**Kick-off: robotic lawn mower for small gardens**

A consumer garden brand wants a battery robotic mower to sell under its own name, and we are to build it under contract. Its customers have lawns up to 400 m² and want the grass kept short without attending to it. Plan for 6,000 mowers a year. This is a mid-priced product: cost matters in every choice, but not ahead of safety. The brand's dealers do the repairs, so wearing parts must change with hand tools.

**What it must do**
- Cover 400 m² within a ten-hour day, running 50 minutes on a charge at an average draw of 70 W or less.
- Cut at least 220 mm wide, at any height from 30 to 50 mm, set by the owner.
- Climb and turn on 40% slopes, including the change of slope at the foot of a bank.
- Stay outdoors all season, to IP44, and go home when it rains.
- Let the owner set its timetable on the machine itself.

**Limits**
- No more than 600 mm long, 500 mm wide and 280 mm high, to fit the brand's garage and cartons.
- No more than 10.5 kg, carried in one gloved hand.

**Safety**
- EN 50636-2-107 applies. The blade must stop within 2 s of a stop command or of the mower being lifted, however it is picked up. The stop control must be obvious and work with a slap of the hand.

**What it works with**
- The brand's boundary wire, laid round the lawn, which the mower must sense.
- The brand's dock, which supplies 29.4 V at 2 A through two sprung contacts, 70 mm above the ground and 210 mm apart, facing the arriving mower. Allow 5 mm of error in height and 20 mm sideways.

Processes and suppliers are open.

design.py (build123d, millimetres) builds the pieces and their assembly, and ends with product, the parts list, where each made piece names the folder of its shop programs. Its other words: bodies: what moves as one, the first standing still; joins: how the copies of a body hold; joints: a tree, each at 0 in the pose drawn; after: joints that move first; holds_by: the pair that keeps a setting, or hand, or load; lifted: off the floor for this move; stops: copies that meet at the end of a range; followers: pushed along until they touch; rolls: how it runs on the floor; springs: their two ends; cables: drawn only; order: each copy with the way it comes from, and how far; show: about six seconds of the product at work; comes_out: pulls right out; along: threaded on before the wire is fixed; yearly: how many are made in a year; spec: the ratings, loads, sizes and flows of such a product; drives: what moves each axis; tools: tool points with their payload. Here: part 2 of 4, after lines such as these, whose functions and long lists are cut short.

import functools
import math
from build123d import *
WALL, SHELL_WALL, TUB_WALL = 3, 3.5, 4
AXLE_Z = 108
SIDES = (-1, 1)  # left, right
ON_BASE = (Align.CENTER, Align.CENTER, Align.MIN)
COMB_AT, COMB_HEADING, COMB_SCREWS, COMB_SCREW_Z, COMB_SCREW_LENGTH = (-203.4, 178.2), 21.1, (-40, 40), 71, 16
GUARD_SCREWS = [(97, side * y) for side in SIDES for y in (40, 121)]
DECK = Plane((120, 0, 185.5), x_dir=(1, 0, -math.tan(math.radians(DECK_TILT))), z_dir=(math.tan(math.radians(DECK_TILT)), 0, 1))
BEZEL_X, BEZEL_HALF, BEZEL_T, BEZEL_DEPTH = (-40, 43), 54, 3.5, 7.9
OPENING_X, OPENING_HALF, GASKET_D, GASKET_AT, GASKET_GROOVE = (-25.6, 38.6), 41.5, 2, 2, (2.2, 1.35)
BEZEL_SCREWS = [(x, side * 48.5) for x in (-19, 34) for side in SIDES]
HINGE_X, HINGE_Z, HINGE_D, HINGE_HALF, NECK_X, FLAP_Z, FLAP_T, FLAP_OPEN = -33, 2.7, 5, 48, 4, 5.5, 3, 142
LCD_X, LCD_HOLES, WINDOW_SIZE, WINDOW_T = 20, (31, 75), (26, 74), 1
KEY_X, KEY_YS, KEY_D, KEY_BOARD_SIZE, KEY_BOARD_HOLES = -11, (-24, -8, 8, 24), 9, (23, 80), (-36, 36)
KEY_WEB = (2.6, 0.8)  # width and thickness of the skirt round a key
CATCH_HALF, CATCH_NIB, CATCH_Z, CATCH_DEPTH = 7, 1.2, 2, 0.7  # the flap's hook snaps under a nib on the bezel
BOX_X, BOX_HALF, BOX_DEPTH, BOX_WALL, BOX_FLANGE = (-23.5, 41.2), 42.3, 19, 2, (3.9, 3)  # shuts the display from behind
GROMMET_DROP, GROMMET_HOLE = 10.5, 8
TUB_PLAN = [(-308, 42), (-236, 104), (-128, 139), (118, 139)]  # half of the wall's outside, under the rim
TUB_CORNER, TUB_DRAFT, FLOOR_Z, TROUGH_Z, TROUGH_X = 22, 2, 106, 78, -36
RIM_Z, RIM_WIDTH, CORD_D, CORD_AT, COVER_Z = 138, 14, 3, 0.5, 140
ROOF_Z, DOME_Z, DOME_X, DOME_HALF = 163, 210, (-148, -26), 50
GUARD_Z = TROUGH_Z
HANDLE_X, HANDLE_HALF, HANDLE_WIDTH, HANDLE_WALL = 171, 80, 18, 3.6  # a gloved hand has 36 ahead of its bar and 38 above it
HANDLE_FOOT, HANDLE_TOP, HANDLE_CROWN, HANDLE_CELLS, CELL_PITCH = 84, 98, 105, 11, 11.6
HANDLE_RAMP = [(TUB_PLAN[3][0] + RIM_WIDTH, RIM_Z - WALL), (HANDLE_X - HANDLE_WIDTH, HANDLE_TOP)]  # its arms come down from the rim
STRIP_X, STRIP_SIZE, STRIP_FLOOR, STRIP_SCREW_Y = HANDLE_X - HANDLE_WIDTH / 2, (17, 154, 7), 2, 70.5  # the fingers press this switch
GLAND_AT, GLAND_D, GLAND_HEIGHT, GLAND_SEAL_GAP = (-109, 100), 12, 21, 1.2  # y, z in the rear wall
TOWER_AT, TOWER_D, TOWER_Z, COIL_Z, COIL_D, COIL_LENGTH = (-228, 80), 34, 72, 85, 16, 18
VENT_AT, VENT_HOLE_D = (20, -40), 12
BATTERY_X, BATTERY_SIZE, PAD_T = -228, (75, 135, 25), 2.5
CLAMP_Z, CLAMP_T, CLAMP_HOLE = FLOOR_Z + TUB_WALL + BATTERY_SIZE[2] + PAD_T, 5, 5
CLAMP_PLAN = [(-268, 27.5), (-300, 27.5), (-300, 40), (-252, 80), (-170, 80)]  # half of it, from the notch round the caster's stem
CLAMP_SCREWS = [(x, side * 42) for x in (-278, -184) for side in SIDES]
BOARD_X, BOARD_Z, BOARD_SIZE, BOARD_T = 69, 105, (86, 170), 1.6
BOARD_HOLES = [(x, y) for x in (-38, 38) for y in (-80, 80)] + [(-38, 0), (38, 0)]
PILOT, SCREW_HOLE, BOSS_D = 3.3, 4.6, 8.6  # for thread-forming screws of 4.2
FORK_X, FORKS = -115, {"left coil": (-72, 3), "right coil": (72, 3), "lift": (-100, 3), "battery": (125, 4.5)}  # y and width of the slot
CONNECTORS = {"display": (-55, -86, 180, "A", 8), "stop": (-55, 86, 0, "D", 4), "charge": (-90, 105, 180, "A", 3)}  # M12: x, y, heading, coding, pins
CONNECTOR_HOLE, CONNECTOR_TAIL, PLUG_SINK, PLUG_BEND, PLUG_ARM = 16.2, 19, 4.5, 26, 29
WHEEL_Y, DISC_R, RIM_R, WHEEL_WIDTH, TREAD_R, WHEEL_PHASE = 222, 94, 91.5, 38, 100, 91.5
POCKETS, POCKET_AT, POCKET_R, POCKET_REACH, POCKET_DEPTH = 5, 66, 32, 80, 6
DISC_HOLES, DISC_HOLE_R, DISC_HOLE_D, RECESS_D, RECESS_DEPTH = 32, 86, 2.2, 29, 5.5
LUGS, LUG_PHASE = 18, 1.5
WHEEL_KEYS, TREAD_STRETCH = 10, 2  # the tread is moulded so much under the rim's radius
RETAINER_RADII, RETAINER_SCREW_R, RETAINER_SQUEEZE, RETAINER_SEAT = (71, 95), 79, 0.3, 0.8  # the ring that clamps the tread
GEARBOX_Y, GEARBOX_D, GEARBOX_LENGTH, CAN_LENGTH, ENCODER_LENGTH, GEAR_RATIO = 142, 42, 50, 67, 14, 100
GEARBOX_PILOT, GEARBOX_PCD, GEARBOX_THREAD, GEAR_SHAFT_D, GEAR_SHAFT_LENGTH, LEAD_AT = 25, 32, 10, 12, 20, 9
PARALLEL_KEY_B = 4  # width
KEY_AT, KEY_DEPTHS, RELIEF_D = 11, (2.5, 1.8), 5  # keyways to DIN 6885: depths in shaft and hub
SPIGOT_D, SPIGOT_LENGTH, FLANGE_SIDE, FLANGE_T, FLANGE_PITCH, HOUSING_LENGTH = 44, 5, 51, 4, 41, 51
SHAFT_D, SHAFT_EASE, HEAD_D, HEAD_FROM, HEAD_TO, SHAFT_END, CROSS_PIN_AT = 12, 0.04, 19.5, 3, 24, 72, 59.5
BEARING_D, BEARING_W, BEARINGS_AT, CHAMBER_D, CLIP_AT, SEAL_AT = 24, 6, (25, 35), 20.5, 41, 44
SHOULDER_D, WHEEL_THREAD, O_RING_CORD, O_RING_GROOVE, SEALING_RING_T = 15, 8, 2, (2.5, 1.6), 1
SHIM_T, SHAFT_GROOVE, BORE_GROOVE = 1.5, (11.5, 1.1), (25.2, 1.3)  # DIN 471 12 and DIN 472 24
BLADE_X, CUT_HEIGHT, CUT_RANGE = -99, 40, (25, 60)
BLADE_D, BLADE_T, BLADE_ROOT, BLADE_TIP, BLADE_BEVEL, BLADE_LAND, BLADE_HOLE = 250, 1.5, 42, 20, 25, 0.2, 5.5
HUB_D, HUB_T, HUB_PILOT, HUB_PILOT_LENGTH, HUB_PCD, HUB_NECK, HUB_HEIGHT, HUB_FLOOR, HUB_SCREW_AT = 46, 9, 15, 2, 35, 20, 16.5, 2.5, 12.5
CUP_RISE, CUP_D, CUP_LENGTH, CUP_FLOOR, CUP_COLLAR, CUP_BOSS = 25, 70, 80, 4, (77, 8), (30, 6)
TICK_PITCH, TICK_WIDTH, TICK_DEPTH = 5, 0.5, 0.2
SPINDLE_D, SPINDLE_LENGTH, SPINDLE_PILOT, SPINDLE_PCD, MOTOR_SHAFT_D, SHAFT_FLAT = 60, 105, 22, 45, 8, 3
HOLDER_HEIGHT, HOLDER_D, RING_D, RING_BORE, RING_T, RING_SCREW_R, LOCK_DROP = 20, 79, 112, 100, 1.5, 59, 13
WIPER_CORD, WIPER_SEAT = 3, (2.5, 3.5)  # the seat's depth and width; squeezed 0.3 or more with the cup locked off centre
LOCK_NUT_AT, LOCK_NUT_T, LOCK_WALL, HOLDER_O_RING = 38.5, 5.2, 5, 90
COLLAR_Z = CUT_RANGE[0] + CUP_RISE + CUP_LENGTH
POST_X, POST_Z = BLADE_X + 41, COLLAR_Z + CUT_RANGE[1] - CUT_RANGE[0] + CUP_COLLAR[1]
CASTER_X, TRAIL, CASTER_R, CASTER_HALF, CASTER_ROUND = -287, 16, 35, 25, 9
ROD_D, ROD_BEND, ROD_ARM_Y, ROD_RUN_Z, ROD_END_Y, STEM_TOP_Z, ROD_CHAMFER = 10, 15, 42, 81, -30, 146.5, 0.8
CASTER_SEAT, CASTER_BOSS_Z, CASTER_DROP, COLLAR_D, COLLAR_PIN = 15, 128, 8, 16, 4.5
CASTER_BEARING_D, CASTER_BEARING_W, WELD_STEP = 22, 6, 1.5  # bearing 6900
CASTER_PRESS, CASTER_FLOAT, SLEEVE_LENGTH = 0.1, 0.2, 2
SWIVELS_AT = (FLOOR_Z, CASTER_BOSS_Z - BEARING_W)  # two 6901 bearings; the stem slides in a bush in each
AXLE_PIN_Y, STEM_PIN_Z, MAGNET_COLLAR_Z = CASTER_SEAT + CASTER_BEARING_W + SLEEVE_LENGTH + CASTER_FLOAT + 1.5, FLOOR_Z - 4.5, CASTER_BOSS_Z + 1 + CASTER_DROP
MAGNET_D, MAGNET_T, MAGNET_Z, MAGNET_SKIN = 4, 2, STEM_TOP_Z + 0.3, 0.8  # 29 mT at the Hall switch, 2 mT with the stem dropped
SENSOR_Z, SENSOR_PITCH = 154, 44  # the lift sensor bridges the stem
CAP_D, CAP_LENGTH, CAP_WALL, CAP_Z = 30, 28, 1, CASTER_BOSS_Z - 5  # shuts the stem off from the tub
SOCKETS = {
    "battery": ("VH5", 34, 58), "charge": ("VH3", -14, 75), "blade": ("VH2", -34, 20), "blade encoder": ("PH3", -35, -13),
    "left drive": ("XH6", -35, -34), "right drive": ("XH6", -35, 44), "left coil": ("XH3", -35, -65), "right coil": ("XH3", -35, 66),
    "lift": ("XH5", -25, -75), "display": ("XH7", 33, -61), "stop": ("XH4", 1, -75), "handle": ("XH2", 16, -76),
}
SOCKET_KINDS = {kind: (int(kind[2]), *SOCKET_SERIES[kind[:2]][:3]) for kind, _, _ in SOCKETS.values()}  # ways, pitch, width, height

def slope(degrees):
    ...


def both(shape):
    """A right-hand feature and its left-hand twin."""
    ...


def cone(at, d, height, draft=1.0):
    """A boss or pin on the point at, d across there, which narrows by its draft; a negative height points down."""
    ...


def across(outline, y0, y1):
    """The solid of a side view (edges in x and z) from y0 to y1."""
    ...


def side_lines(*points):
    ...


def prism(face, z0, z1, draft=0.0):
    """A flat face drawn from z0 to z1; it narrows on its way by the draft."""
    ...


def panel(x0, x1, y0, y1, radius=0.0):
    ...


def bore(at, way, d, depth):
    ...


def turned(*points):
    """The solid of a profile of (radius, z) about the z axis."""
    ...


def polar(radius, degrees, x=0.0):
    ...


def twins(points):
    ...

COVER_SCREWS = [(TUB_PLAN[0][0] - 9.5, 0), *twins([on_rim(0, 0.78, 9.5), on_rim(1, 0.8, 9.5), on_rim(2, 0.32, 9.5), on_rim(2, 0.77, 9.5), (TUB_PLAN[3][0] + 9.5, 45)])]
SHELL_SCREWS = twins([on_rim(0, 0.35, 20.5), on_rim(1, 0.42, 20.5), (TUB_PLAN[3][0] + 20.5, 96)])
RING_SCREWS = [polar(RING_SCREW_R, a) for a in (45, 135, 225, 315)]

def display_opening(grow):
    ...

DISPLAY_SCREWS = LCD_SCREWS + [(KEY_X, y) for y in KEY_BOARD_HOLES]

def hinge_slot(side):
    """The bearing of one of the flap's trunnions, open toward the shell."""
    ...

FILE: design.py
def make_display_bezel():
    """Its origin is the middle of the display's seat on the shell."""
    with BuildPart() as bezel:
        add(prism(panel(*BEZEL_X, -BEZEL_HALF, BEZEL_HALF, 4), 0, BEZEL_T, 2))
        edge, tip = BEZEL_X[1] - 0.5, BEZEL_X[1] + CATCH_NIB
        add(across(side_lines((edge, CATCH_Z), (tip, CATCH_Z), (tip, CATCH_Z + 0.2), (tip - 0.8, BEZEL_T), (edge, BEZEL_T), (edge, CATCH_Z)), -CATCH_HALF - 1, CATCH_HALF + 1))  # nib for the flap's hook
        for side in SIDES:
            with BuildPart() as hood:
                add(prism(panel(HINGE_X - 5.4, HINGE_X + 5.4, *sorted((side * (HINGE_HALF - 7), side * (HINGE_HALF + 3)))), 0, FLAP_Z + FLAP_T, 1))
                fillet(hood.edges().filter_by(Axis.Y).group_by(Axis.Z)[-1], 3.5)
        add(prism(panel(BEZEL_X[0] - 1, HINGE_X + 3.2, 7 - HINGE_HALF, HINGE_HALF - 7), 0, 9, -1), mode=Mode.SUBTRACT)
        add([hinge_slot(side) for side in SIDES], mode=Mode.SUBTRACT)
        add([cone((x, y, 0), 4.8, -BEZEL_DEPTH) for x, y in DISPLAY_SCREWS])
        add([cone((x, y, -BEZEL_DEPTH), 1.8, BEZEL_DEPTH - 1, 0.5) for x, y in DISPLAY_SCREWS], mode=Mode.SUBTRACT)
        with BuildSketch():
            with Locations((LCD_X, 0)):
                RectangleRounded(WINDOW_SIZE[0] - 8, WINDOW_SIZE[1] - 8, 1.5)
        extrude(amount=BEZEL_T, taper=-1, mode=Mode.SUBTRACT)
        add([*(cone((KEY_X, y, 0), KEY_D + 0.5, BEZEL_T, -1) for y in KEY_YS), *(cone((x, y, 0), 3.3, BEZEL_T, -1) for x, y in BEZEL_SCREWS)], mode=Mode.SUBTRACT)
        with BuildSketch():  # groove for the gasket
            add(display_opening(GASKET_AT + GASKET_GROOVE[0] / 2))
            add(display_opening(GASKET_AT - GASKET_GROOVE[0] / 2), mode=Mode.SUBTRACT)
        extrude(amount=GASKET_GROOVE[1], mode=Mode.SUBTRACT)
        with BuildSketch(Plane.XY.offset(BEZEL_T)):
            with Locations((LCD_X, 0)):
                RectangleRounded(WINDOW_SIZE[0] + 0.4, WINDOW_SIZE[1] + 0.4, 3.2)
        extrude(amount=-WINDOW_T, mode=Mode.SUBTRACT)
    return bezel.part


def make_display_window():
    with BuildPart() as window:
        with BuildSketch():
            RectangleRounded(*WINDOW_SIZE, 3)
        extrude(amount=WINDOW_T)
    return window.part


def make_keypad():
    """Its origin lies on the face under the bezel; its rim stands on the key board."""
    with BuildPart() as keypad:
        add(prism(panel(-9, 9, -32.5, 32.5, 3), 0, -BEZEL_DEPTH, 1))
        add(prism(panel(-7.2, 7.2, -30.7, 30.7, 1.5), -1.2, -BEZEL_DEPTH, -1), mode=Mode.SUBTRACT)
        r, (width, web) = KEY_D / 2, KEY_WEB
        add([Pos(0, y) * turned((r, 0), (r + width, 0), (r + width - 0.1, web - 1.2), (r + 0.05, web - 1.2)) for y in KEY_YS], mode=Mode.SUBTRACT)  # leaves a thin skirt round each key
        add([cone((0, y, 0), KEY_D, BEZEL_T + 1.3, 2) for y in KEY_YS])
        fillet(keypad.edges().group_by(Axis.Z)[-1], 1)
        add([cone((0, y, -1.2), 4, -1.4, 3) for y in KEY_YS])
    return keypad.part


def make_flap():
    """Its origin is the middle of its hinge."""
    low, high, end, neck = FLAP_Z - HINGE_Z, FLAP_Z + FLAP_T - HINGE_Z, BEZEL_X[1] - HINGE_X, HINGE_HALF - 7.5
    with BuildPart() as flap:
        with BuildSketch(Plane.XY.offset(low)) as plate:
            Polygon((NECK_X, -neck), (8.5, -neck), (8.5, -BEZEL_HALF - 0.4), (end, -BEZEL_HALF - 0.4), (end, BEZEL_HALF + 0.4), (8.5, BEZEL_HALF + 0.4), (8.5, neck), (NECK_X, neck), align=None)
            fillet(plate.vertices().group_by(Axis.X)[-1], 4.5)
            with Locations((end, 0)):
                RectangleRounded(18, 30, 4)  # tab for a finger
        extrude(amount=FLAP_T)
        chamfer([e for e in flap.edges().group_by(Axis.Z)[-1] if e.center().X > 10], 1.2)
        with BuildSketch(Plane.XY.offset(low)):  # sealing lip
            add(panel(8.5, end - 0.3, 0.3 - BEZEL_HALF, BEZEL_HALF - 0.3, 4))
            add(panel(10.3, end - 2.1, 2.1 - BEZEL_HALF, BEZEL_HALF - 2.1, 2.2), mode=Mode.SUBTRACT)
        extrude(amount=BEZEL_T - FLAP_Z)
        front, bead = end + CATCH_NIB + 0.1, CATCH_Z - HINGE_Z
        hook = [(front, low), (front, bead + 0.45), (front - CATCH_DEPTH - 0.1, bead - 0.9), (front, bead - 1.7), (front + 2, bead - 1.7), (front + 2.3, low)]
        add(across(side_lines(*hook, hook[0]), -CATCH_HALF, CATCH_HALF))
        Cylinder(HINGE_D / 2, 2 * HINGE_HALF, rotation=(90, 0, 0))
        add(across(side_lines((-1.7, 1.5), (NECK_X, high), (NECK_X, low), (HINGE_D / 2 - 0.3, 0), (-1.7, 1.5)), -neck, neck))
    return flap.part


def box_outline(grow):
    return panel(BOX_X[0] - grow, BOX_X[1] + grow, -BOX_HALF - grow, BOX_HALF + grow, 2 + grow)


def grommet_plane():
    """On the outside of the display box's left wall; z points outward."""
    return Plane((KEY_X, GROMMET_DROP * slope(1) - BOX_HALF - BOX_WALL, -GROMMET_DROP), x_dir=(1, 0, 0), z_dir=(0, -1, -slope(1)))


def display_box_moulding():
    """Its origin lies on the shell's inside, under that of the bezel."""
    width, thick = BOX_FLANGE
    with BuildPart() as moulding:
        add([prism(box_outline(BOX_WALL), 0, -BOX_DEPTH, 1), prism(box_outline(width), 0, -thick, 1)])
        fillet(moulding.edges().group_by(Axis.Z)[0], BOX_WALL + 0.5)
        add([cone((x, y, 0), 9.6, -thick - 2.6) for x, y in BEZEL_SCREWS])
        with BuildPart(mode=Mode.SUBTRACT) as room:
            add(prism(box_outline(0), 0, BOX_WALL - BOX_DEPTH, 1))
            fillet(room.edges().group_by(Axis.Z)[0], 0.5)
        add([cone((x, y, 0), 3.4, -thick) for x, y in BEZEL_SCREWS], mode=Mode.SUBTRACT)
        add([Pos(x, y) * socket(5.65, -thick, 3) for x, y in BEZEL_SCREWS], mode=Mode.SUBTRACT)  # traps for the M3 nuts
        with BuildSketch():  # groove for the gasket
            add(box_outline(GASKET_AT + GASKET_GROOVE[0] / 2))
            add(box_outline(GASKET_AT - GASKET_GROOVE[0] / 2), mode=Mode.SUBTRACT)
        extrude(amount=-GASKET_GROOVE[1], mode=Mode.SUBTRACT)
    return moulding.part


def make_display_box():
    with BuildPart() as box:
        add(display_box_moulding())
        add(bore(grommet_plane().offset(1).origin, -grommet_plane().z_dir, GROMMET_HOLE, BOX_WALL + 2), mode=Mode.SUBTRACT)
    return box.part


def tub_outline(offset):
    """The tub's wall seen from above, offset outward."""
    corners = [Vector(x, -y) for x, y in TUB_PLAN] + [Vector(x, y) for x, y in TUB_PLAN[::-1]]
    ways = [(b - a).normalized() for a, b in zip(corners, corners[1:] + corners[:1])]
    outs = [Vector(w.Y, -w.X) for w in ways]
    face = Face(Wire.make_polygon([p + (m + n) * (offset / (1 + m.dot(n))) for p, m, n in zip(corners, outs[-1:] + outs, outs)]))
    return face.fillet_2d(TUB_CORNER + offset, face.vertices())


def tub_body(inset):
    """Tub, trough and coil towers as a solid, made smaller by inset."""
    with BuildPart() as body:
        add(prism(tub_outline(-inset), RIM_Z - WALL, TROUGH_Z + inset, TUB_DRAFT))
        step = [(-340, FLOOR_Z + inset), (TROUGH_X + inset, FLOOR_Z + inset), (TROUGH_X + inset + 2, TROUGH_Z - 10), (-340, TROUGH_Z - 10)]
        view = Face(Wire(side_lines(*step, step[0])))
        add(across(view.fillet_2d(2 + inset, view.vertices().group_by(Axis.Z)[-1].sort_by(Axis.X)[-1:]).edges(), -160, 160), mode=Mode.SUBTRACT)
        fillet(body.edges().group_by(Axis.Z)[0], 6 - inset)
        for x, y in twins([TOWER_AT]):
            tower = cone((x, y, FLOOR_Z + TUB_WALL), TOWER_D - 2 * inset, TOWER_Z + inset - FLOOR_Z - TUB_WALL, 2)
            add(tower.fillet(7 - inset, tower.edges().group_by(Axis.Z)[0]))
    return body.part


def drive_plane(side, along=0.0):
    """A place on a wheel's axis, so far out from the gearbox's face; z points outward."""
    return Plane((0, side * (GEARBOX_Y + along), AXLE_Z), x_dir=(1, 0, 0), z_dir=(0, side, 0))


FLANGE_HOLES = [(x * FLANGE_PITCH / 2, y * FLANGE_PITCH / 2) for x in SIDES for y in SIDES]


def drive_holes(side):
    """What a slide forms in the tub's side: the bore, the O-ring's seat and four pilots."""
    face = drive_plane(side, SPIGOT_LENGTH).location
    r, (width, depth) = SPIGOT_D / 2, O_RING_GROOVE
    seat = turned((0, 0), (r + width, 0), (r + width - 0.05, -depth), (r + 0.2, -depth), (r + 0.07, -14), (0, -14))
    return [face * hole for hole in [seat, *(cone((x, y, 0), PILOT + 0.1, -9.8, 0.5) for x, y in FLANGE_HOLES)]]


def tub_room():
    """The empty room in the tub."""
    return tub_body(TUB_WALL).fuse(prism(tub_outline(-TUB_WALL), RIM_Z - WALL, COVER_Z + 1, -TUB_DRAFT))


def tub_fittings():
    """Collars, posts and ribs that stand on the tub's floor."""
    floor, trough = FLOOR_Z + TUB_WALL, TROUGH_Z + TUB_WALL
    half_x, half_y = BATTERY_SIZE[0] / 2 + 0.5, BATTERY_SIZE[1] / 2 + 0.5
    fence = [panel(*sorted((BATTERY_X + side * half_x, BATTERY_X + side * (half_x + 2.4))), -55, 55) for side in SIDES]
    fence += [panel(BATTERY_X + x - 7, BATTERY_X + x + 7, *sorted((side * half_y, side * (half_y + 2.4)))) for x in (-24, 24) for side in SIDES]
    rib = Solid.make_loft([Pos(0, 0, z) * panel(CUP_D / 2 + 2, reach, -t, t).outer_wire() for z, reach, t in ((floor, CUP_D / 2 + 24, 1.3), (COLLAR_Z - 3, CUP_D / 2 + 5, 1))], ruled=True)
    webs = [panel(CASTER_X - 1.3, CASTER_X + 1.3, -57, 57), panel(CASTER_X, BATTERY_X - half_x - 1, -1.3, 1.3), panel(TUB_PLAN[0][0] + 2.5, CASTER_X, -5, 5)]
    return [
        cone((BLADE_X, 0, floor), CUP_D + 7.6, COLLAR_Z - floor),  # guides the motor cup
        cone((POST_X, 0, floor), 9.8, POST_Z - floor, 0.6),
        *(Pos(BLADE_X, 0) * Rot(0, 0, a) * rib for a in (90, 180, 270)),
        *(cone((BLADE_X + x, y, floor), BOSS_D, 11.5) for x, y in RING_SCREWS),
        cone((CASTER_X, 0, floor), CAP_D + 1, CASTER_BOSS_Z - floor),
        *(prism(web, floor, CAP_Z - 1, 1) for web in webs),
        *(cone((CASTER_X, side * SENSOR_PITCH / 2, floor), 6.8, SENSOR_Z - floor, 0.7) for side in SIDES),
        *(cone((x, y, floor), BOSS_D + 0.4, CLAMP_Z - floor) for x, y in CLAMP_SCREWS),
        *(prism(wall, floor, floor + 8, 1) for wall in fence),
        *(cone((BOARD_X + x, y, trough), 7, BOARD_Z - trough) for x, y in BOARD_HOLES),
        *(cone((x, y, trough), BOSS_D, 13) for x, y in GUARD_SCREWS),
        *(cone((FORK_X, y + side * (d + 3.7) / 2, floor), 4, 10) for y, d in FORKS.values() for side in SIDES),  # each pair grips a cable
        *(cone((x, y, TOWER_Z + TUB_WALL), 7.2, COIL_Z - TOWER_Z - TUB_WALL) for x, y in twins([TOWER_AT])),
    ]


def tub_holes():
    """What pins of the mould form in the tub, from above and from below."""
    seat, low, high = (BEARING_D - CASTER_PRESS) / 2, SWIVELS_AT[0] + BEARING_W, SWIVELS_AT[1]
    return [
        *(cone((x, y, CLAMP_Z), PILOT + 0.1, FLOOR_Z + TUB_WALL - CLAMP_Z, 0.6) for x, y in CLAMP_SCREWS),
        *(cone((BOARD_X + x, y, BOARD_Z), 2.35, -20, 0.6) for x, y in BOARD_HOLES),
        *(cone((CASTER_X, side * SENSOR_PITCH / 2, SENSOR_Z), 2.35, -20, 0.6) for side in SIDES),
        *(cone((x, y, COVER_Z), PILOT + 0.1, -14, 0.6) for x, y in COVER_SCREWS),
        *(cone((x, y, COIL_Z), 2.35, TOWER_Z + TUB_WALL - COIL_Z, 0.6) for x, y in twins([TOWER_AT])),
        cone((POST_X, 0, POST_Z), PILOT + 0.1, -18, 0.6),
        cone((BLADE_X, 0, FLOOR_Z), CUP_D + 0.3, COLLAR_Z - FLOOR_Z, -0.6),
        *(bore((x, y, RIM_Z - WALL), (0, 0, 1), SCREW_HOLE + 0.4, WALL) for x, y in SHELL_SCREWS),
        *(cone((x, y, GUARD_Z), PILOT + 0.1, 14, 0.6) for x, y in GUARD_SCREWS),
        *(cone((BLADE_X + x, y, FLOOR_Z), PILOT + 0.1, 13, 0.6) for x, y in RING_SCREWS),
        cone((POST_X, 0, FLOOR_Z), 4.8, POST_Z - FLOOR_Z - 21, 0.6),
        prism(panel(CASTER_X - seat - 5.6, CASTER_X - seat - 2.8, -3.8, 3.8), FLOOR_Z, CAP_Z - 3.5, 1),  # cores the web ahead of the caster's boss
        Pos(CASTER_X, 0) * turned((0, FLOOR_Z), (seat + 0.5, FLOOR_Z), (seat, FLOOR_Z + 0.5), (seat, low), (seat - 1.5, low), (seat - 1.4, high), (seat, high), (seat, CASTER_BOSS_Z - 0.5), (seat + 0.5, CASTER_BOSS_Z), (0, CASTER_BOSS_Z)),
        *(cone((STRIP_X, side * STRIP_SCREW_Y, HANDLE_FOOT), 2.35, 10, 0.6) for side in SIDES),
    ]


def under_ramp(drop=0.0):
    """All that lies under the top of the handle's arms, or so far under it."""
    (x0, z0), (x1, z1) = HANDLE_RAMP
    aside = drop * slope(math.degrees(math.atan2(z0 - z1, x1 - x0)) / 2)
    view = [(90, z0), (x0 - drop - aside / 2, z0), (x1 - aside, z1 - drop), (200, z1 - drop), (200, 60), (90, 60)]
    return across(side_lines(*view, view[0]), -120, 120)


def handle():
    """Two channels run back from the tub's wall and down to a ribbed bar with a round top."""
    top, front, inner = RIM_Z - WALL, HANDLE_X - HANDLE_WIDTH, HANDLE_HALF - HANDLE_WIDTH
    rise = lambda face, z: prism(face, z, HANDLE_FOOT - 1, -0.6)
    with BuildPart(mode=Mode.PRIVATE) as grip:
        add(prism(panel(TUB_PLAN[3][0] - 20, HANDLE_X, -HANDLE_HALF, HANDLE_HALF, 8), top, HANDLE_FOOT, 0.6))
        add(rise(panel(TUB_PLAN[3][0] - 30, front, -inner, inner, 4), top), mode=Mode.SUBTRACT)
        add(under_ramp(), mode=Mode.INTERSECT)
        crown = prism(panel(front + 0.5, HANDLE_X - 0.5, 6 - inner, inner - 6, 8), HANDLE_TOP, HANDLE_CROWN, 1)
        add(crown.fillet(6.5, crown.edges().group_by(Axis.Z)[-1]))
        channel = rise(panel(TUB_PLAN[3][0] - 10, HANDLE_X - HANDLE_WALL, inner + HANDLE_WALL, HANDLE_HALF - HANDLE_WALL, 4), top) & under_ramp(WALL)
        add(both(channel.cut(cone((STRIP_X, STRIP_SCREW_Y, HANDLE_FOOT), 6.4, HANDLE_TOP - HANDLE_FOOT, -1))), mode=Mode.SUBTRACT)
        for k in range(HANDLE_CELLS):
            y, end = (k - (HANDLE_CELLS - 1) / 2) * CELL_PITCH, k in (0, HANDLE_CELLS - 1)
            add(rise(panel(front + HANDLE_WALL, HANDLE_X - HANDLE_WALL, y - 4.5, y + 4.5, 1), HANDLE_TOP - WALL if end else HANDLE_CROWN - 4), mode=Mode.SUBTRACT)
    return grip.part


def gland_plane(out=0.0):
    """A place on the axis of the gland in the tub's rear wall; z points outward."""
    y, z = GLAND_AT
    return Plane((TUB_PLAN[3][0] - (RIM_Z - WALL - z) * slope(TUB_DRAFT), y, z), x_dir=(slope(TUB_DRAFT), 0, 1), z_dir=(1, 0, -slope(TUB_DRAFT))).offset(out)


def tub_moulding():
    under = RIM_Z - WALL
    with BuildPart() as tub:
        add(tub_body(0))
        with BuildSketch(Plane.XY.offset(under)):
            add(tub_outline(RIM_WIDTH))
            with Locations(*SHELL_SCREWS):
                Circle(9)
        extrude(amount=WALL)
        add(handle())
        with BuildSketch(Plane.XY.offset(RIM_Z)):  # groove for the sealing cord, and pads that the cover sits on
            add(tub_outline(CORD_AT + 3.4))
            add(tub_outline(CORD_AT + 1.9), mode=Mode.SUBTRACT)
            add(tub_outline(CORD_AT - 1.9))
            with Locations(*COVER_SCREWS):
                Circle(BOSS_D / 2)
        extrude(amount=COVER_Z - RIM_Z)
        add([cone((x, y, under), BOSS_D, -10) for x, y in COVER_SCREWS])
        for side in SIDES:
            face = drive_plane(side, SPIGOT_LENGTH).location
            add([face * cone((0, 0, 0), SPIGOT_D + 8.5, -11, -1), *(face * cone((x, y, 0), BOSS_D, -11, -1) for x, y in FLANGE_HOLES)])
        add(tub_room(), mode=Mode.SUBTRACT)
        add(tub_fittings())
        add(tub_holes(), mode=Mode.SUBTRACT)
        add([hole for side in SIDES for hole in drive_holes(side)], mode=Mode.SUBTRACT)
    return tub.part


def make_tub():
    with BuildPart() as tub:
        add(tub_moulding())
        add(bore(gland_plane(1).origin, -gland_plane().z_dir, GLAND_D + 0.2, TUB_WALL + 2), mode=Mode.SUBTRACT)
    return tub.part


def cover_body(inset):
    """The inner cover above its flange, as a solid, made smaller by inset."""
    with BuildPart() as body:
        add(prism(tub_outline(-inset), COVER_Z, ROOF_Z - inset, 4))
        split(bisect_by=Plane((TUB_PLAN[0][0], 0, ROOF_Z - 4 - inset), z_dir=(-0.2, 0, 1)), keep=Keep.BOTTOM)
        split(bisect_by=DECK.offset(-SHELL_WALL - BOX_DEPTH - 2.5 - inset), keep=Keep.BOTTOM)  # clears the display's box
        dome = prism(panel(DOME_X[0] + inset, DOME_X[1] - inset, inset - DOME_HALF, DOME_HALF - inset, 36 - inset), COVER_Z + 10, DOME_Z - inset, 3)
        add(dome.fillet(8 - inset, dome.edges().group_by(Axis.Z)[-1]))
    return body.part


def make_inner_cover():
    with BuildPart() as cover:
        add(cover_body(0))
        with BuildSketch(Plane.XY.offset(COVER_Z)):
            add(tub_outline(RIM_WIDTH))
            with Locations(*COVER_SCREWS):
                Circle(SCREW_HOLE / 2 + 0.2, mode=Mode.SUBTRACT)
        extrude(amount=WALL)
        add(cover_body(WALL), mode=Mode.SUBTRACT)
        add([bore((x, y, ROOF_Z), (0, 0, -1), CONNECTOR_HOLE, WALL) for x, y, *_ in CONNECTORS.values()], mode=Mode.SUBTRACT)
        add(bore((*VENT_AT, ROOF_Z), (0, 0, -1), VENT_HOLE_D, WALL), mode=Mode.SUBTRACT)
    return cover.part


def make_cord(outline, d):
    """A ring of sponge cord along an outline, before it is squeezed."""
    path = outline.outer_wire()
    with BuildPart() as cord:
        with BuildSketch(Plane(path @ 0, z_dir=path % 0)) as section:
            Circle(d / 2)
        sweep(section.sketch, path)
    return cord.part


def clamp_outline():
    with BuildSketch() as outline:
        Polygon(*((x, -y) for x, y in CLAMP_PLAN), *CLAMP_PLAN[::-1], align=None)
        fillet(outline.vertices(), 4)
    return outline.sketch


def make_battery_clamp():
    """It lies on z = 0, over its place in the tub."""
    with BuildPart() as clamp:
        extrude(clamp_outline(), amount=CLAMP_T, dir=(0, 0, 1))
        add([bore((x, y, 0), (0, 0, 1), CLAMP_HOLE, CLAMP_T) for x, y in CLAMP_SCREWS], mode=Mode.SUBTRACT)
    return clamp.part


def wheel_pocket(grow):
    """A pocket in the wheel's face, made larger by grow."""
    rims = []
    for z, lean in ((0.5, -0.25), (-POCKET_DEPTH - grow, 3 + grow / 2)):
        d = grow * 1.1 - lean
        shape = Face(Wire.make_circle(POCKET_R + d)).moved(Pos(POCKET_AT, 0)) & Face(Wire.make_circle(POCKET_REACH + d))
        shape = shape.face()
        rims.append(Pos(0, 0, z) * shape.fillet_2d(1.5 + grow, [v for v in shape.vertices() if abs(v.Y) > 1]).outer_wire())
    return Solid.make_loft(rims, ruled=True)


def rim_keys(root, grow=0.0):
    """The keys on the rim, or their slots in the tread, from the radius root outward."""
    key = Solid.make_loft([Pos(0, 0, z) * panel(root, RIM_R + high + grow, -half - grow, half + grow).outer_wire() for z, high, half in ((-WALL, 1.5, 2), (2 - WHEEL_WIDTH, 1, 1.5))], ruled=True)
    return [Rot(0, 0, 360 * (k + 0.5) / WHEEL_KEYS) * key for k in range(WHEEL_KEYS)]


RETAINER_Z = RETAINER_SQUEEZE - WHEEL_WIDTH
RETAINER_SCREWS = [polar(RETAINER_SCREW_R, 360 * (k + 0.5) / POCKETS) for k in range(POCKETS)]


def make_wheel_disc():
    """Its origin is the middle of its outer face."""
    end, shaft_end = 2 - WHEEL_WIDTH, GEARBOX_Y + SHAFT_END - WHEEL_Y
    hub_end = GEARBOX_Y + CROSS_PIN_AT - 2.5 - WHEEL_Y
    turns = [Rot(0, 0, 360 * k / POCKETS) for k in range(POCKETS)]
    with BuildPart() as disc:
        add(turned((0, 0), (DISC_R, 0), (DISC_R, -WALL), (RIM_R, -WALL), (RIM_R - 0.4, end), (RIM_R - 2.5, end), (RIM_R - 3, -WALL), (0, -WALL)))
        fillet(disc.edges().group_by(Axis.Z)[-1], 1.5)
        add(rim_keys(RIM_R - 1.5))
        add([turn * wheel_pocket(WALL).split(Plane.XY.offset(-1), Keep.BOTTOM) for turn in turns])
        add(turned((0, -1), (RECESS_D / 2 + 2.8, -1), (RECESS_D / 2 - 0.3, shaft_end), (0, shaft_end)))
        add([cone((0, 0, shaft_end), SHAFT_D + 7.5, hub_end - shaft_end, 0.7), prism(panel(-15.5, 15.5, -5.2, 5.2, 3), -WALL, hub_end, 0.7)])
        spoke = Solid.make_loft([Pos(0, 0, z) * panel(8, RIM_R - 1.5, -t, t).outer_wire() for z, t in ((-WALL, 1), (-17, 0.75))], ruled=True)
        add([turn * Rot(0, 0, 180 / POCKETS) * spoke for turn in turns])
        add([cone((x, y, -WALL), BOSS_D, RETAINER_Z - RETAINER_SEAT + WALL, 0.5) for x, y in RETAINER_SCREWS])
        add([cone((x, y, RETAINER_Z - RETAINER_SEAT), PILOT + 0.1, RETAINER_SEAT - RETAINER_Z - WALL - 1, 0.5) for x, y in RETAINER_SCREWS], mode=Mode.SUBTRACT)
        add([turn * wheel_pocket(0) for turn in turns], mode=Mode.SUBTRACT)
        add(turned((0, 0), (RECESS_D / 2, 0), (RECESS_D / 2 - 2.5, -RECESS_DEPTH), (0, -RECESS_DEPTH)), mode=Mode.SUBTRACT)
        fillet([edge for wire in disc.faces().sort_by(Axis.Z)[-1].inner_wires() for edge in wire.edges()], 2)
        add([cone((0, 0, shaft_end), SHAFT_D + 0.1, -30, -0.5), prism(panel(-12.4, 12.4, -1.9, 1.9), shaft_end, hub_end, -0.5)], mode=Mode.SUBTRACT)  # for the shaft and its cross pin
        add(bore((0, 0, 0), (0, 0, -1), 6.6, -shaft_end), mode=Mode.SUBTRACT)
        with BuildSketch():
            with PolarLocations(DISC_HOLE_R, DISC_HOLES, LUG_PHASE):
                Circle(DISC_HOLE_D / 2)
        extrude(amount=-WALL, mode=Mode.SUBTRACT)
    return disc.part


def make_tread():
    """Its origin is that of the wheel disc. It is stretched over the rim."""
    end, middle = -WHEEL_WIDTH, -WHEEL_WIDTH / 2
    lug = Solid.make_loft([Plane.YZ.offset(r) * panel(-half, half, end + inset, -inset).outer_wire() for r, half, inset in ((DISC_R + 1, 4.5, 0.6), (AXLE_Z, 1.2, 3))], ruled=True)
    spur = Solid.make_loft([Plane.YZ.offset(r) * panel(-half, half, middle - t, middle + t).outer_wire() for r, half, t in ((TREAD_R - 2, 12, 2.6), (AXLE_Z - 0.2, 3.5, 1.2))], ruled=True)
    with BuildPart() as tread:
        add(turned((RIM_R - TREAD_STRETCH, -WALL), (DISC_R + 0.6, -WALL), (DISC_R + 0.6, -1.2), (DISC_R + 2, -1.2), (TREAD_R, -6), (TREAD_R, end + 6), (DISC_R + 2, end), (RIM_R - 6, end), (RIM_R - 6, end + 2), (RIM_R - TREAD_STRETCH - 0.4, end + 2)))
        add([Rot(0, 0, LUG_PHASE + 360 * k / LUGS) * lug for k in range(LUGS)])
        add([Rot(0, 0, LUG_PHASE + 360 * k / LUGS) * spur for k in range(0, LUGS, 2)])
        add(rim_keys(RIM_R - TREAD_STRETCH - 1, 0.1), mode=Mode.SUBTRACT)
    return tread.part


def make_tread_retainer():
    """Its origin is the middle of the face that presses the tread's lip against the rim; the disc's bosses centre it."""
    inside, outside = RETAINER_RADII
    with BuildPart() as retainer:
        add(turned((inside, 0), (outside, 0), (outside - 0.02, 1 - WALL), (outside - 1, -WALL), (inside + 1, -WALL), (inside + 0.02, 1 - WALL)))
        add([cone((x, y, 0), BOSS_D + 0.2, -RETAINER_SEAT, 15) for x, y in RETAINER_SCREWS], mode=Mode.SUBTRACT)
        add([cone((x, y, 0), SCREW_HOLE, -WALL) for x, y in RETAINER_SCREWS], mode=Mode.SUBTRACT)
    return retainer.part

GEARBOX_HOLES = [polar(GEARBOX_PCD / 2, a) for a in (0, 90, 180, 270)]


def housing_casting(stock=0.0):
    """The bearing housing's outside, with so much stock on the faces that are turned. Its origin is on the gearbox's face."""
    back, r, half = SPIGOT_LENGTH + FLANGE_T, SPIGOT_D / 2 + stock, FLANGE_SIDE / 2
    with BuildPart() as casting:
        add(prism(panel(-half, half, -half, half, 5), SPIGOT_LENGTH - stock, back, 2))
        add(turned((0, -stock), (r - 0.4 - 0.4 * stock, -stock), (r - 0.4 * stock, 0.4 - stock), (r, SPIGOT_LENGTH), (0, SPIGOT_LENGTH)))
        add(cone((0, 0, back), BEARING_D + 7.5, HOUSING_LENGTH + stock - back))
        add([cone((x, y, back), 9.6, HOUSING_LENGTH + stock - back) for x, y in GEARBOX_HOLES])
    return casting.part


def housing_bore():
    groove = CLIP_AT + BORE_GROOVE[1]
    r = BEARING_D / 2
    pilot = GEARBOX_PILOT / 2 + 0.02
    return [(pilot + 0.3, 0), (pilot, 0.3), (pilot, 3), (CHAMBER_D / 2, 3), (CHAMBER_D / 2, BEARINGS_AT[0]), (r, BEARINGS_AT[0]), (r, CLIP_AT), (BORE_GROOVE[0] / 2, CLIP_AT), (BORE_GROOVE[0] / 2, groove), (r, groove), (r, HOUSING_LENGTH - 0.5), (r + 0.5, HOUSING_LENGTH)]


def make_bearing_housing():
    with BuildPart() as housing:
        add(housing_casting())
        add(turned((0, 0), *housing_bore(), (0, HOUSING_LENGTH)), mode=Mode.SUBTRACT)  # for two 6901 bearings and a lip seal
        add([bore((x, y, 0), (0, 0, 1), 4.3, HOUSING_LENGTH) for x, y in GEARBOX_HOLES], mode=Mode.SUBTRACT)
        add([bore((x, y, 0), (0, 0, 1), 4.5, SPIGOT_LENGTH + FLANGE_T + 1) for x, y in FLANGE_HOLES], mode=Mode.SUBTRACT)
    return housing.part


RELIEF_AT = GEAR_SHAFT_LENGTH + 0.5


def make_wheel_shaft():
    """Its origin is on the gearbox's face. The bearings' seat is turned to k6, and they slip over the rest."""
    r, clip, seat, hole = SHAFT_D / 2, CLIP_AT + SHIM_T, GEAR_SHAFT_LENGTH + 1, GEAR_SHAFT_D / 2
    groove, tapped, eased = clip + SHAFT_GROOVE[1], SHAFT_END - WHEEL_THREAD, (SHAFT_D - SHAFT_EASE) / 2
    with BuildPart() as shaft:
        add(turned((0, HEAD_FROM), (HEAD_D / 2 - 0.5, HEAD_FROM), (HEAD_D / 2, HEAD_FROM + 0.5), (HEAD_D / 2, HEAD_TO), (SHOULDER_D / 2, HEAD_TO), (SHOULDER_D / 2, BEARINGS_AT[0]), (r, BEARINGS_AT[0]), (r, clip), (SHAFT_GROOVE[0] / 2, clip), (SHAFT_GROOVE[0] / 2, groove), (eased, groove), (eased, SHAFT_END - 1.5), (r - 0.6, SHAFT_END), (0, SHAFT_END)))
        add(turned((0, HEAD_FROM), (hole + 0.4, HEAD_FROM), (hole, HEAD_FROM + 0.4), (hole, seat), (hole - 0.1, seat), (hole - 0.1, seat + 0.6), (0, seat + 2.7)), mode=Mode.SUBTRACT)
        add(prism(panel(0, hole + KEY_DEPTHS[1], -PARALLEL_KEY_B / 2, PARALLEL_KEY_B / 2), HEAD_FROM, RELIEF_AT), mode=Mode.SUBTRACT)  # keyway
        add(bore((0, 0, RELIEF_AT), (1, 0, 0), RELIEF_D, HEAD_D), mode=Mode.SUBTRACT)  # the broach runs out here
        add(turned((0, SHAFT_END), (3.3, SHAFT_END), (3, SHAFT_END - 0.3), (3, tapped), (2.5, tapped), (2.5, tapped - 2.5), (0, tapped - 3.4)), mode=Mode.SUBTRACT)  # M6
        add(bore((-SHAFT_D, 0, CROSS_PIN_AT), (1, 0, 0), 4, 2 * SHAFT_D), mode=Mode.SUBTRACT)
    return shaft.part


SPINDLE_HOLES = [polar(SPINDLE_PCD / 2, a) for a in (45, 135, 225, 315)]
CUP_TICKS = [FLOOR_Z - HOLDER_HEIGHT - CUP_RISE - height for height in range(CUT_RANGE[0], CUT_RANGE[1], TICK_PITCH)]


def cup_casting(stock=0.0):
    """The motor cup, with so much stock on the faces that are turned. Its origin is the middle of its underside."""
    r, top, (collar, _), (boss, drop) = CUP_D / 2 - 0.05, CUP_LENGTH + CUP_COLLAR[1], CUP_COLLAR, CUP_BOSS
    inside, under = SPINDLE_D / 2 + 1, CUP_LENGTH - 0.3 * stock
    with BuildPart() as cup:
        add(turned((0, -drop), (boss / 2, -drop), (boss / 2 + 0.3, 0), (r + 0.2 * stock, 0), (r + stock, under), (collar / 2 + 0.4 * stock, under), (collar / 2 + 0.7 * stock, top), (inside + 1.4, top), (inside, CUP_FLOOR), (0, CUP_FLOOR)))
        add(cone((POST_X - BLADE_X + 0.5, 0, top), 10.2, -CUP_COLLAR[1] - 1, -2).cut(bore((0, 0, 0), (0, 0, 1), 2 * (r + stock), under)), mode=Mode.SUBTRACT)  # runs along the guide post
    return cup.part


def make_motor_cup():
    r, pilot, drop = CUP_D / 2 - 0.05, SPINDLE_PILOT / 2, CUP_BOSS[1]
    with BuildPart() as cup:
        add(cup_casting())
        add([Pos(0, 0, z - TICK_WIDTH / 2) * turned((r - TICK_DEPTH, 0), (r + 1, 0), (r + 1, TICK_WIDTH), (r - TICK_DEPTH, TICK_WIDTH)) for z in CUP_TICKS], mode=Mode.SUBTRACT)  # scale of the cutting height
        add(turned((r - 1, 0), (r + 1, 0), (r + 1, 2)), mode=Mode.SUBTRACT)
        add(turned((0, -drop), (pilot + 0.5, -drop), (pilot, 0.5 - drop), (pilot, CUP_FLOOR), (0, CUP_FLOOR)), mode=Mode.SUBTRACT)  # the motor's pilot and the lip seal
        add([bore((x, y, 0), (0, 0, 1), 5.5, CUP_FLOOR) for x, y in SPINDLE_HOLES], mode=Mode.SUBTRACT)
    return cup.part


def ring_outline():
    with BuildSketch() as outline:
        Circle(RING_D / 2)
        with Locations(*RING_SCREWS):
            Circle(7)
        fillet(outline.vertices().filter_by(lambda v: abs(math.hypot(v.X, v.Y) - RING_D / 2) < 0.01 and min(abs(v.X), abs(v.Y)) > 1), 3)
        with Locations(*RING_SCREWS):
            Circle(SCREW_HOLE / 2, mode=Mode.SUBTRACT)
    return outline.sketch


def cup_holder_moulding():
    """Its origin is the middle of the face that lies under the tub."""
    r = CUP_D / 2 + 0.15
    with BuildPart() as holder:
        extrude(ring_outline(), amount=-WALL)
        add(cone((0, 0, -WALL), HOLDER_D + 0.6, WALL - HOLDER_HEIGHT))
        add(prism(panel(-LOCK_NUT_AT - LOCK_NUT_T - LOCK_WALL - 0.3, -r + 1, -9, 9, 2), -WALL, -HOLDER_HEIGHT, 1))
        add(prism(panel(-LOCK_NUT_AT - LOCK_NUT_T - 0.1, 0.2 - LOCK_NUT_AT, -5.05, 5.05), -WIPER_SEAT[1] - 2.5, -HOLDER_HEIGHT, -0.6), mode=Mode.SUBTRACT)  # pocket for an M6 nut
        add(prism(panel(-LOCK_NUT_AT - LOCK_NUT_T + 0.3, -LOCK_NUT_AT - 1.2, -4.9, 4.9), -WALL, -LOCK_DROP, -0.6), mode=Mode.SUBTRACT)  # cores the wall above it
        seat, low = CUP_D / 2 - 0.05 + WIPER_SEAT[0], -WIPER_SEAT[1]
        add(turned((0, 0), (seat + 0.02, 0), (seat - 0.02, low), (r, low), (r + 0.15, -HOLDER_HEIGHT), (0, -HOLDER_HEIGHT)), mode=Mode.SUBTRACT)  # with the seat of O-ring 70 x 3
        inside, (width, depth) = HOLDER_O_RING / 2 - 0.2, O_RING_GROOVE
        add(turned((inside, 0), (inside + width, 0), (inside + width - 0.05, -depth), (inside + 0.05, -depth)), mode=Mode.SUBTRACT)  # for O-ring 90 x 2
    return holder.part


def make_cup_holder():
    with BuildPart() as holder:
        add(cup_holder_moulding())
        add(bore((0, 0, -LOCK_DROP), (-1, 0, 0), 6.5, RING_BORE), mode=Mode.SUBTRACT)
    return holder.part


def make_holder_ring():
    with BuildPart() as ring:
        extrude(ring_outline(), amount=RING_T)
        Cylinder(RING_BORE / 2, 10, mode=Mode.SUBTRACT)
    return ring.part


BLADE_HOLES = [polar(HUB_PCD / 2, a) for a in (45, 135, 225, 315)]


def make_blade_hub():
    """Its origin is the middle of the face that the blade lies on."""
    pilot, end = HUB_PILOT / 2 - 0.05, -HUB_PILOT_LENGTH
    with BuildPart() as hub:
        add(turned((2.25, end), (pilot - 0.4, end), (pilot, end + 0.4), (pilot, 0), (HUB_D / 2, 0), (HUB_D / 2, HUB_T), (HUB_NECK / 2, HUB_T), (HUB_NECK / 2, HUB_HEIGHT - 0.5), (HUB_NECK / 2 - 0.5, HUB_HEIGHT), (MOTOR_SHAFT_D / 2 + 0.4, HUB_HEIGHT), (MOTOR_SHAFT_D / 2, HUB_HEIGHT - 0.4), (MOTOR_SHAFT_D / 2, HUB_FLOOR), (2.25, HUB_FLOOR)))
        add([bore((x, y, 0), (0, 0, 1), 5, HUB_T) for x, y in BLADE_HOLES], mode=Mode.SUBTRACT)  # M5
        add(bore((0, 0, HUB_SCREW_AT), (1, 0, 0), 5, HUB_D), mode=Mode.SUBTRACT)  # M5
    return hub.part


def blade_corners():
    """The star's outline, anticlockwise, with the radius at each corner."""
    reach = math.sqrt((BLADE_D / 2) ** 2 - (BLADE_TIP / 2) ** 2)
    arm = [(reach, -BLADE_TIP / 2, 1), (reach, BLADE_TIP / 2, 1), (*polar(BLADE_ROOT, 45), 8)]
    return [(*polar(math.hypot(x, y), math.degrees(math.atan2(y, x)) + 90 * k), radius) for k in range(4) for x, y, radius in arm]


def blade_edges():
    """The eight cutting edges, each with the steel on its left; they run out toward the hub."""
    corners, edges = [Vector(x, y) for x, y, _ in blade_corners()], []
    for k in range(4):
        for root, tip, order in ((corners[3 * k - 1], corners[3 * k], 1), (corners[3 * k + 2], corners[3 * k + 1], -1)):
            way = (tip - root).normalized()
            out = Vector(way.Y, -way.X) * order
            edges.append([tip - way * 62 + out * 4, tip - way * 50, tip + way * 5][::order])
    return edges


def make_star_blade():
    with BuildPart() as blade:
        with BuildSketch() as star:
            Polygon(*[(x, y) for x, y, _ in blade_corners()], align=None)
            for radius in (1, 8):
                fillet([v for v in star.vertices() if any(r == radius and math.hypot(v.X - x, v.Y - y) < 0.01 for x, y, r in blade_corners())], radius)
            Circle(HUB_PILOT / 2, mode=Mode.SUBTRACT)
            with Locations(*BLADE_HOLES):
                Circle(BLADE_HOLE / 2, mode=Mode.SUBTRACT)
        extrude(amount=BLADE_T)
        width = (BLADE_T - BLADE_LAND + 0.2) / slope(BLADE_BEVEL)
        for points in blade_edges():
            lefts = [Vector(-(b - a).Y, (b - a).X).normalized() for a, b in zip(points, points[1:])]
            lefts = [lefts[0], (lefts[0] + lefts[1]) / (1 + lefts[0].dot(lefts[1])), lefts[1]]
            wedges = [Wire.make_polygon([p - left * 0.2 + Vector(0, 0, BLADE_LAND - 0.2 * slope(BLADE_BEVEL)), p + left * width + Vector(0, 0, BLADE_T + 0.2), p - left * 0.2 + Vector(0, 0, BLADE_T + 0.2)]) for p, left in zip(points, lefts)]
            add(Solid.make_loft(wedges, ruled=True), mode=Mode.SUBTRACT)
    return blade.part


ROD_CORNERS = [(0, 0, STEM_TOP_Z), (0, 0, ROD_RUN_Z), (TRAIL, ROD_ARM_Y, ROD_RUN_Z), (TRAIL, ROD_ARM_Y, CASTER_R), (TRAIL, ROD_END_Y, CASTER_R)]
ROD_ACROSS = Vector(TRAIL, ROD_ARM_Y).normalized()


def make_caster_rod():
    """Stem, arm and axle in one. Its origin is on the floor under the stem."""
    with BuildPart() as rod:
        with BuildLine():
            FilletPolyline(*ROD_CORNERS, radius=ROD_BEND)
        with BuildSketch(Plane.XY.offset(STEM_TOP_Z)):
            Circle(ROD_D / 2)
        sweep()
        chamfer(rod.faces().filter_by(GeomType.PLANE).edges(), ROD_CHAMFER)
        add([bore(Vector(0, 0, z) - ROD_ACROSS * ROD_D, ROD_ACROSS, 3, 2 * ROD_D) for z in (STEM_PIN_Z, MAGNET_COLLAR_Z + COLLAR_PIN)], mode=Mode.SUBTRACT)
        add([bore((TRAIL, side * AXLE_PIN_Y, CASTER_R - ROD_D), (0, 0, 1), 3, 2 * ROD_D) for side in SIDES], mode=Mode.SUBTRACT)
    return rod.part


def weld_step(grow, turn):
    """The inner half of the wall over most of half a turn: a tongue on one side, its rebate on the other."""
    inside, middle = CASTER_R - WALL - 5 * grow, CASTER_R - WALL / 2 + grow
    low, high = (0, WELD_STEP + grow) if grow else (-WELD_STEP, 0)
    section = Face(Wire.make_polygon([(inside, 0, low), (middle, 0, low), (middle, 0, high), (inside, 0, high)]))
    return Rot(0, 0, turn + 10 - 10 * grow) * Solid.revolve(section, 160 + 20 * grow, Axis.Z)


def make_caster_wheel_half():
    """Two are welded together at z = 0; each has the seat of a 6900 bearing."""
    r, shoulder = (CASTER_BEARING_D - CASTER_PRESS) / 2, CASTER_SEAT
    with BuildPart() as half:
        add(cone((0, 0, 0), 2 * CASTER_R, CASTER_HALF, 1))
        fillet(half.edges().group_by(Axis.Z)[-1], CASTER_ROUND)
        with BuildPart(mode=Mode.SUBTRACT) as room:
            add(cone((0, 0, 0), 2 * (CASTER_R - WALL), CASTER_HALF - WALL, 1))
            fillet(room.edges().group_by(Axis.Z)[-1], CASTER_ROUND - WALL)
            add(cone((0, 0, shoulder - 2.5), CASTER_BEARING_D + 6, CASTER_HALF, -1), mode=Mode.SUBTRACT)
        add(turned((0, 0), (9.5, 0), (9.5, shoulder), (r, shoulder), (r, CASTER_SEAT + CASTER_BEARING_W - 0.5), (r + 0.5, CASTER_HALF), (0, CASTER_HALF)), mode=Mode.SUBTRACT)
        add(weld_step(0, 0))
        add(weld_step(0.1, 180), mode=Mode.SUBTRACT)
    return half.part


def magnet_collar_moulding():
    """The magnet goes in from below, and the stem's end keeps it there."""
    seat = MAGNET_Z - MAGNET_COLLAR_Z
    with BuildPart() as moulding:
        add(cone((0, 0, 0), COLLAR_D, seat + MAGNET_T + MAGNET_SKIN))
        add(cone((0, 0, 0), ROD_D + 0.3, seat, 0.6), mode=Mode.SUBTRACT)
        add(bore((0, 0, seat), (0, 0, 1), MAGNET_D - 0.05, MAGNET_T), mode=Mode.SUBTRACT)
    return moulding.part


def make_magnet_collar():
    with BuildPart() as collar:
        add(magnet_collar_moulding())
        add(bore(Vector(0, 0, COLLAR_PIN) - ROD_ACROSS * COLLAR_D, ROD_ACROSS, 3, 2 * COLLAR_D), mode=Mode.SUBTRACT)
    return collar.part


def bare_board(size, holes):
    """holes: their places, by diameter."""
    with BuildPart() as board:
        with BuildSketch():
            RectangleRounded(*size, 2)
            for d, places in holes.items():
                with Locations(*places):
                    Circle(d / 2, mode=Mode.SUBTRACT)
        extrude(amount=BOARD_T)
    return board.part


def make_main_board():
    rows = [(x, y, *SOCKET_KINDS[kind][:2]) for kind, x, y in SOCKETS.values() if kind.startswith("VH")]
    pins = [(x, y + (k - (ways - 1) / 2) * pitch) for x, y, ways, pitch in rows for k in range(ways)]
    return bare_board(BOARD_SIZE, {3.2: BOARD_HOLES, 1.7: pins})


def make_key_board():
    return bare_board(KEY_BOARD_SIZE, {2.7: [(0, y) for y in KEY_BOARD_HOLES]})


# Bought pieces, to their catalogue sizes


def ring(inside, outside, length):
    """A washer, spacer or bearing ring; it stands on z = 0."""
    with BuildPart() as piece:
        with BuildSketch():
            Circle(outside / 2)
            Circle(inside / 2, mode=Mode.SUBTRACT)
        extrude(amount=length)
    return piece.part


def make_tapping_screw(d, length):
    head, high = 0.95 * d, 0.83 * d
    with BuildPart() as screw:
        add(turned((0, -length), (0.1 * d, -length), (d / 2, 0.8 * d - length), (d / 2, 0), (head, 0), (head, 0.48 * d), (0.62 * d, high), (0, high)))
        with BuildSketch(Plane.XY.offset(high)):  # cross recess
            Rectangle(d, 0.22 * d)
            Rectangle(0.22 * d, d)
        extrude(amount=-0.45 * d, mode=Mode.SUBTRACT)
    return screw.part


KEY_SIZES = {3: 2, 4: 2.5, 5: 3}  # across the flats of a button head's socket


def socket(across_flats, z, depth):
    return prism(Face(Wire.make_polygon([polar(across_flats / math.sqrt(3), 60 * k) for k in range(6)])), z, z - depth)


def make_button_screw(d, length):
    head, high = {3: 5.7, 4: 7.6, 5: 9.5}[d] / 2, 0.55 * d
    with BuildPart() as screw:
        with BuildSketch(Plane.XZ):
            with BuildLine():
                Polyline((0.38 * d, high), (0, high), (0, -length), (0.38 * d, -length), (d / 2, 0.12 * d - length), (d / 2, 0), (head, 0), (head, 0.15 * high))
                ThreePointArc((head, 0.15 * high), (0.74 * head, 0.67 * high), (0.38 * d, high))
            make_face()
        revolve(axis=Axis.Z)
        add(socket(KEY_SIZES[d], high, 0.35 * d), mode=Mode.SUBTRACT)
    return screw.part


def make_cap_screw(d, length):
    """ISO 4762."""
    head, key = {4: (3.5, 3), 6: (5, 5)}[d]
    with BuildPart() as screw:
        add(turned((0, -length), (0.4 * d, -length), (d / 2, 0.1 * d - length), (d / 2, 0), (head, 0), (head, 0.9 * d), (0.9 * head, d), (0, d)))
        add(socket(key, d, 0.55 * d), mode=Mode.SUBTRACT)
    return screw.part


def make_set_screw(d, length):
    with BuildPart() as screw:
        add(turned((0, -length), (d / 2 - 0.6, -length), (d / 2, 0.6 - length), (d / 2, 0), (0, 0)))
        add(socket(d / 2, 0, 0.39 * length), mode=Mode.SUBTRACT)
    return screw.part


def make_lock_screw():
    """M6 x 12. Its origin is the end of its brass tip."""
    with BuildPart() as screw:
        add(turned((0, 0), (1.45, 0), (1.45, 1.4), (2.4, 1.4), (3, 2), (3, 11.4), (2.4, 12), (0, 12)))
        add(socket(3, 12, 3.5), mode=Mode.SUBTRACT)
    return screw.part


def make_nut(d, flats, height, insert=0.0):
    with BuildPart() as nut:
        add(socket(flats, height, height))
        edge = 0.13 * height
        add(turned((0, 0), (flats / 2, 0), (0.58 * flats, edge), (0.58 * flats, height - edge), (flats / 2, height), (0, height)), mode=Mode.INTERSECT)
        if insert:
            add(turned((0, height), (0.47 * flats, height), (0.4 * flats, height + insert), (0, height + insert)))
        Cylinder(d / 2, 4 * height, mode=Mode.SUBTRACT)
    return nut.part


def make_cross_pin():
    """ISO 2338, 4 x 24."""
    with BuildPart() as pin:
        Cylinder(2, 24, align=ON_BASE)
        chamfer(pin.edges().filter_by(GeomType.CIRCLE), 0.4)
    return pin.part


def make_spring_pin():
    """ISO 8752, 3 x 16. Its origin is its middle."""
    with BuildPart() as pin:
        Cylinder(1.5, 16)
        chamfer(pin.edges().filter_by(GeomType.CIRCLE), 0.3)
        Cylinder(0.9, 16, mode=Mode.SUBTRACT)
        Box(0.36, 3, 16, align=(Align.CENTER, Align.MAX, Align.CENTER), mode=Mode.SUBTRACT)
    return pin.part


def make_weld_stud():
    """ISO 13918 PT, M4 x 25."""
    with BuildPart() as stud:
        add(turned((0, 0), (2.75, 0), (2.75, 1), (2, 1), (2, 24.6), (1.6, 25), (0, 25)))
    return stud.part


def make_ring_terminal(hole, width, thickness, tube):
    """The wire leaves along +x."""
    with BuildPart() as lug:
        with BuildSketch():
            Circle(width / 2)
            Rectangle(9, tube * 0.9, align=(Align.MIN, Align.CENTER))
            Circle(hole / 2, mode=Mode.SUBTRACT)
        extrude(amount=thickness)
        add(bore((7, 0, tube / 2 + 0.05), (1, 0, 0), tube, 7))
    return lug.part


def make_o_ring(inside, cord=O_RING_CORD):
    with BuildPart() as o_ring:
        Torus((inside + cord) / 2, cord / 2)
    return o_ring.part


def make_shaft_seal(d, outside):
    """7 wide; its closed side lies on z = 0."""
    r, h = d / 2, (outside - d) / 2
    case = [(r + a * h, 7 * b) for a, b in ((0.93, 0), (1, 0.1), (1, 0.9), (0.93, 1), (0.76, 1), (0.72, 0.95), (0.72, 0.28))]
    lip = [(r + 7 * a, 7 * b) for a, b in ((0.3, 0.28), (0.25, 0.42), (0.36, 0.8), (0.3, 0.95), (0.23, 0.95), (0, 0.72), (0.2, 0.28), (0.22, 0))]
    with BuildPart() as seal:
        add(turned(*case, *lip))
    return seal.part


def make_shaft_circlip():
    """DIN 471, 12 x 1."""
    r = SHAFT_GROOVE[0] / 2
    with BuildPart() as clip:
        with BuildSketch():
            with Locations((0, 0.35)):
                Circle(r + 1.45)
            with Locations((-3.3, -6.3), (3.3, -6.3)):
                Circle(1.85)
            Circle(r, mode=Mode.SUBTRACT)
            Rectangle(3.3, 12, align=(Align.CENTER, Align.MAX), mode=Mode.SUBTRACT)
            with Locations((-3.3, -6.5), (3.3, -6.5)):
                Circle(0.85, mode=Mode.SUBTRACT)
        extrude(amount=1)
    return clip.part


def make_bore_circlip():
    """DIN 472, 24 x 1.2."""
    r = BORE_GROOVE[0] / 2
    with BuildPart() as clip:
        with BuildSketch():
            Circle(r)
            with Locations((0, -0.5)):
                Circle(r - 2.1, mode=Mode.SUBTRACT)
            with Locations((-4.6, -9.3), (4.6, -9.3)):
                Circle(2.1)
                Circle(1, mode=Mode.SUBTRACT)
            Rectangle(5.2, 2 * r, align=(Align.CENTER, Align.MAX), mode=Mode.SUBTRACT)
        extrude(amount=1.2)
    return clip.part


def make_caster_bush():
    """10 x 12 x 7; its flange seats on z = 0."""
    inside, outside = ROD_D / 2 + 0.03, SHAFT_D / 2
    with BuildPart() as bush:
        add(turned((inside, -6), (outside - 0.45, -6), (outside, -5.2), (outside, 0), (9, 0), (9, 1), (inside + 0.3, 1), (inside, 0.7)))
    return bush.part


def make_swivel_outer_ring():
    """Of a 6901, with its seals, which lie back from its faces."""
    r, seal, back = BEARING_D / 2, 10.3, 0.4
    with BuildPart() as outer:
        add(turned((8.2, back), (seal, back), (seal, 0), (r, 0), (r, BEARING_W), (seal, BEARING_W), (seal, BEARING_W - back), (8.2, BEARING_W - back)))
    return outer.part


def make_caster_bearing_ring(inner):
    with BuildPart() as race:
        add(ring(ROD_D, 14.4, CASTER_BEARING_W) if inner else ring(17.6, CASTER_BEARING_D, CASTER_BEARING_W))
        with Locations((0, 0, CASTER_BEARING_W / 2)):
            Torus(8, 1.55 if inner else 1.6, mode=Mode.ADD if inner else Mode.SUBTRACT)
    return race.part


def make_comb_screw():
    """3.5 x 16, threaded to its blunt end."""
    with BuildPart() as screw:
        add(make_tapping_screw(3.5, COMB_SCREW_LENGTH + 2.2))
        split(bisect_by=Plane.XY.offset(-COMB_SCREW_LENGTH))
    return screw.part


def make_grommet():
    """Its origin is on the outside of the wall; the cable stretches its bore."""
    r, flange = GROMMET_HOLE / 2, 5.5
    with BuildPart() as grommet:
        add(turned((2.3, 1.5), (flange - 0.7, 1.5), (flange, 0), (r, 0), (r, -BOX_WALL), (flange, -BOX_WALL), (flange - 1.2, -BOX_WALL - 1.5), (2.3, -BOX_WALL - 1.5)))
    return grommet.part


def make_gland():
    """M12 x 1.5, with its dome nut and seal. The underside of its hexagon lies on z = 0."""
    with BuildPart() as gland:
        add(turned((0, -12), (GLAND_D / 2 - 0.7, -12), (GLAND_D / 2, -11.3), (GLAND_D / 2, 5), (7.2, 5), (7.2, GLAND_HEIGHT - 1), (0, GLAND_HEIGHT - 1)))
        fillet(gland.edges().group_by(Axis.Z)[-1], 3)
        add([socket(15, 4, 4), socket(15, 12.5, 7.5)])
        Cylinder(2, 60, mode=Mode.SUBTRACT)
    return gland.part


def make_thin_nut(d, flats, height):
    with BuildPart() as nut:
        add(socket(flats, height, height))
        Cylinder(d / 2, 4 * height, mode=Mode.SUBTRACT)
    return nut.part
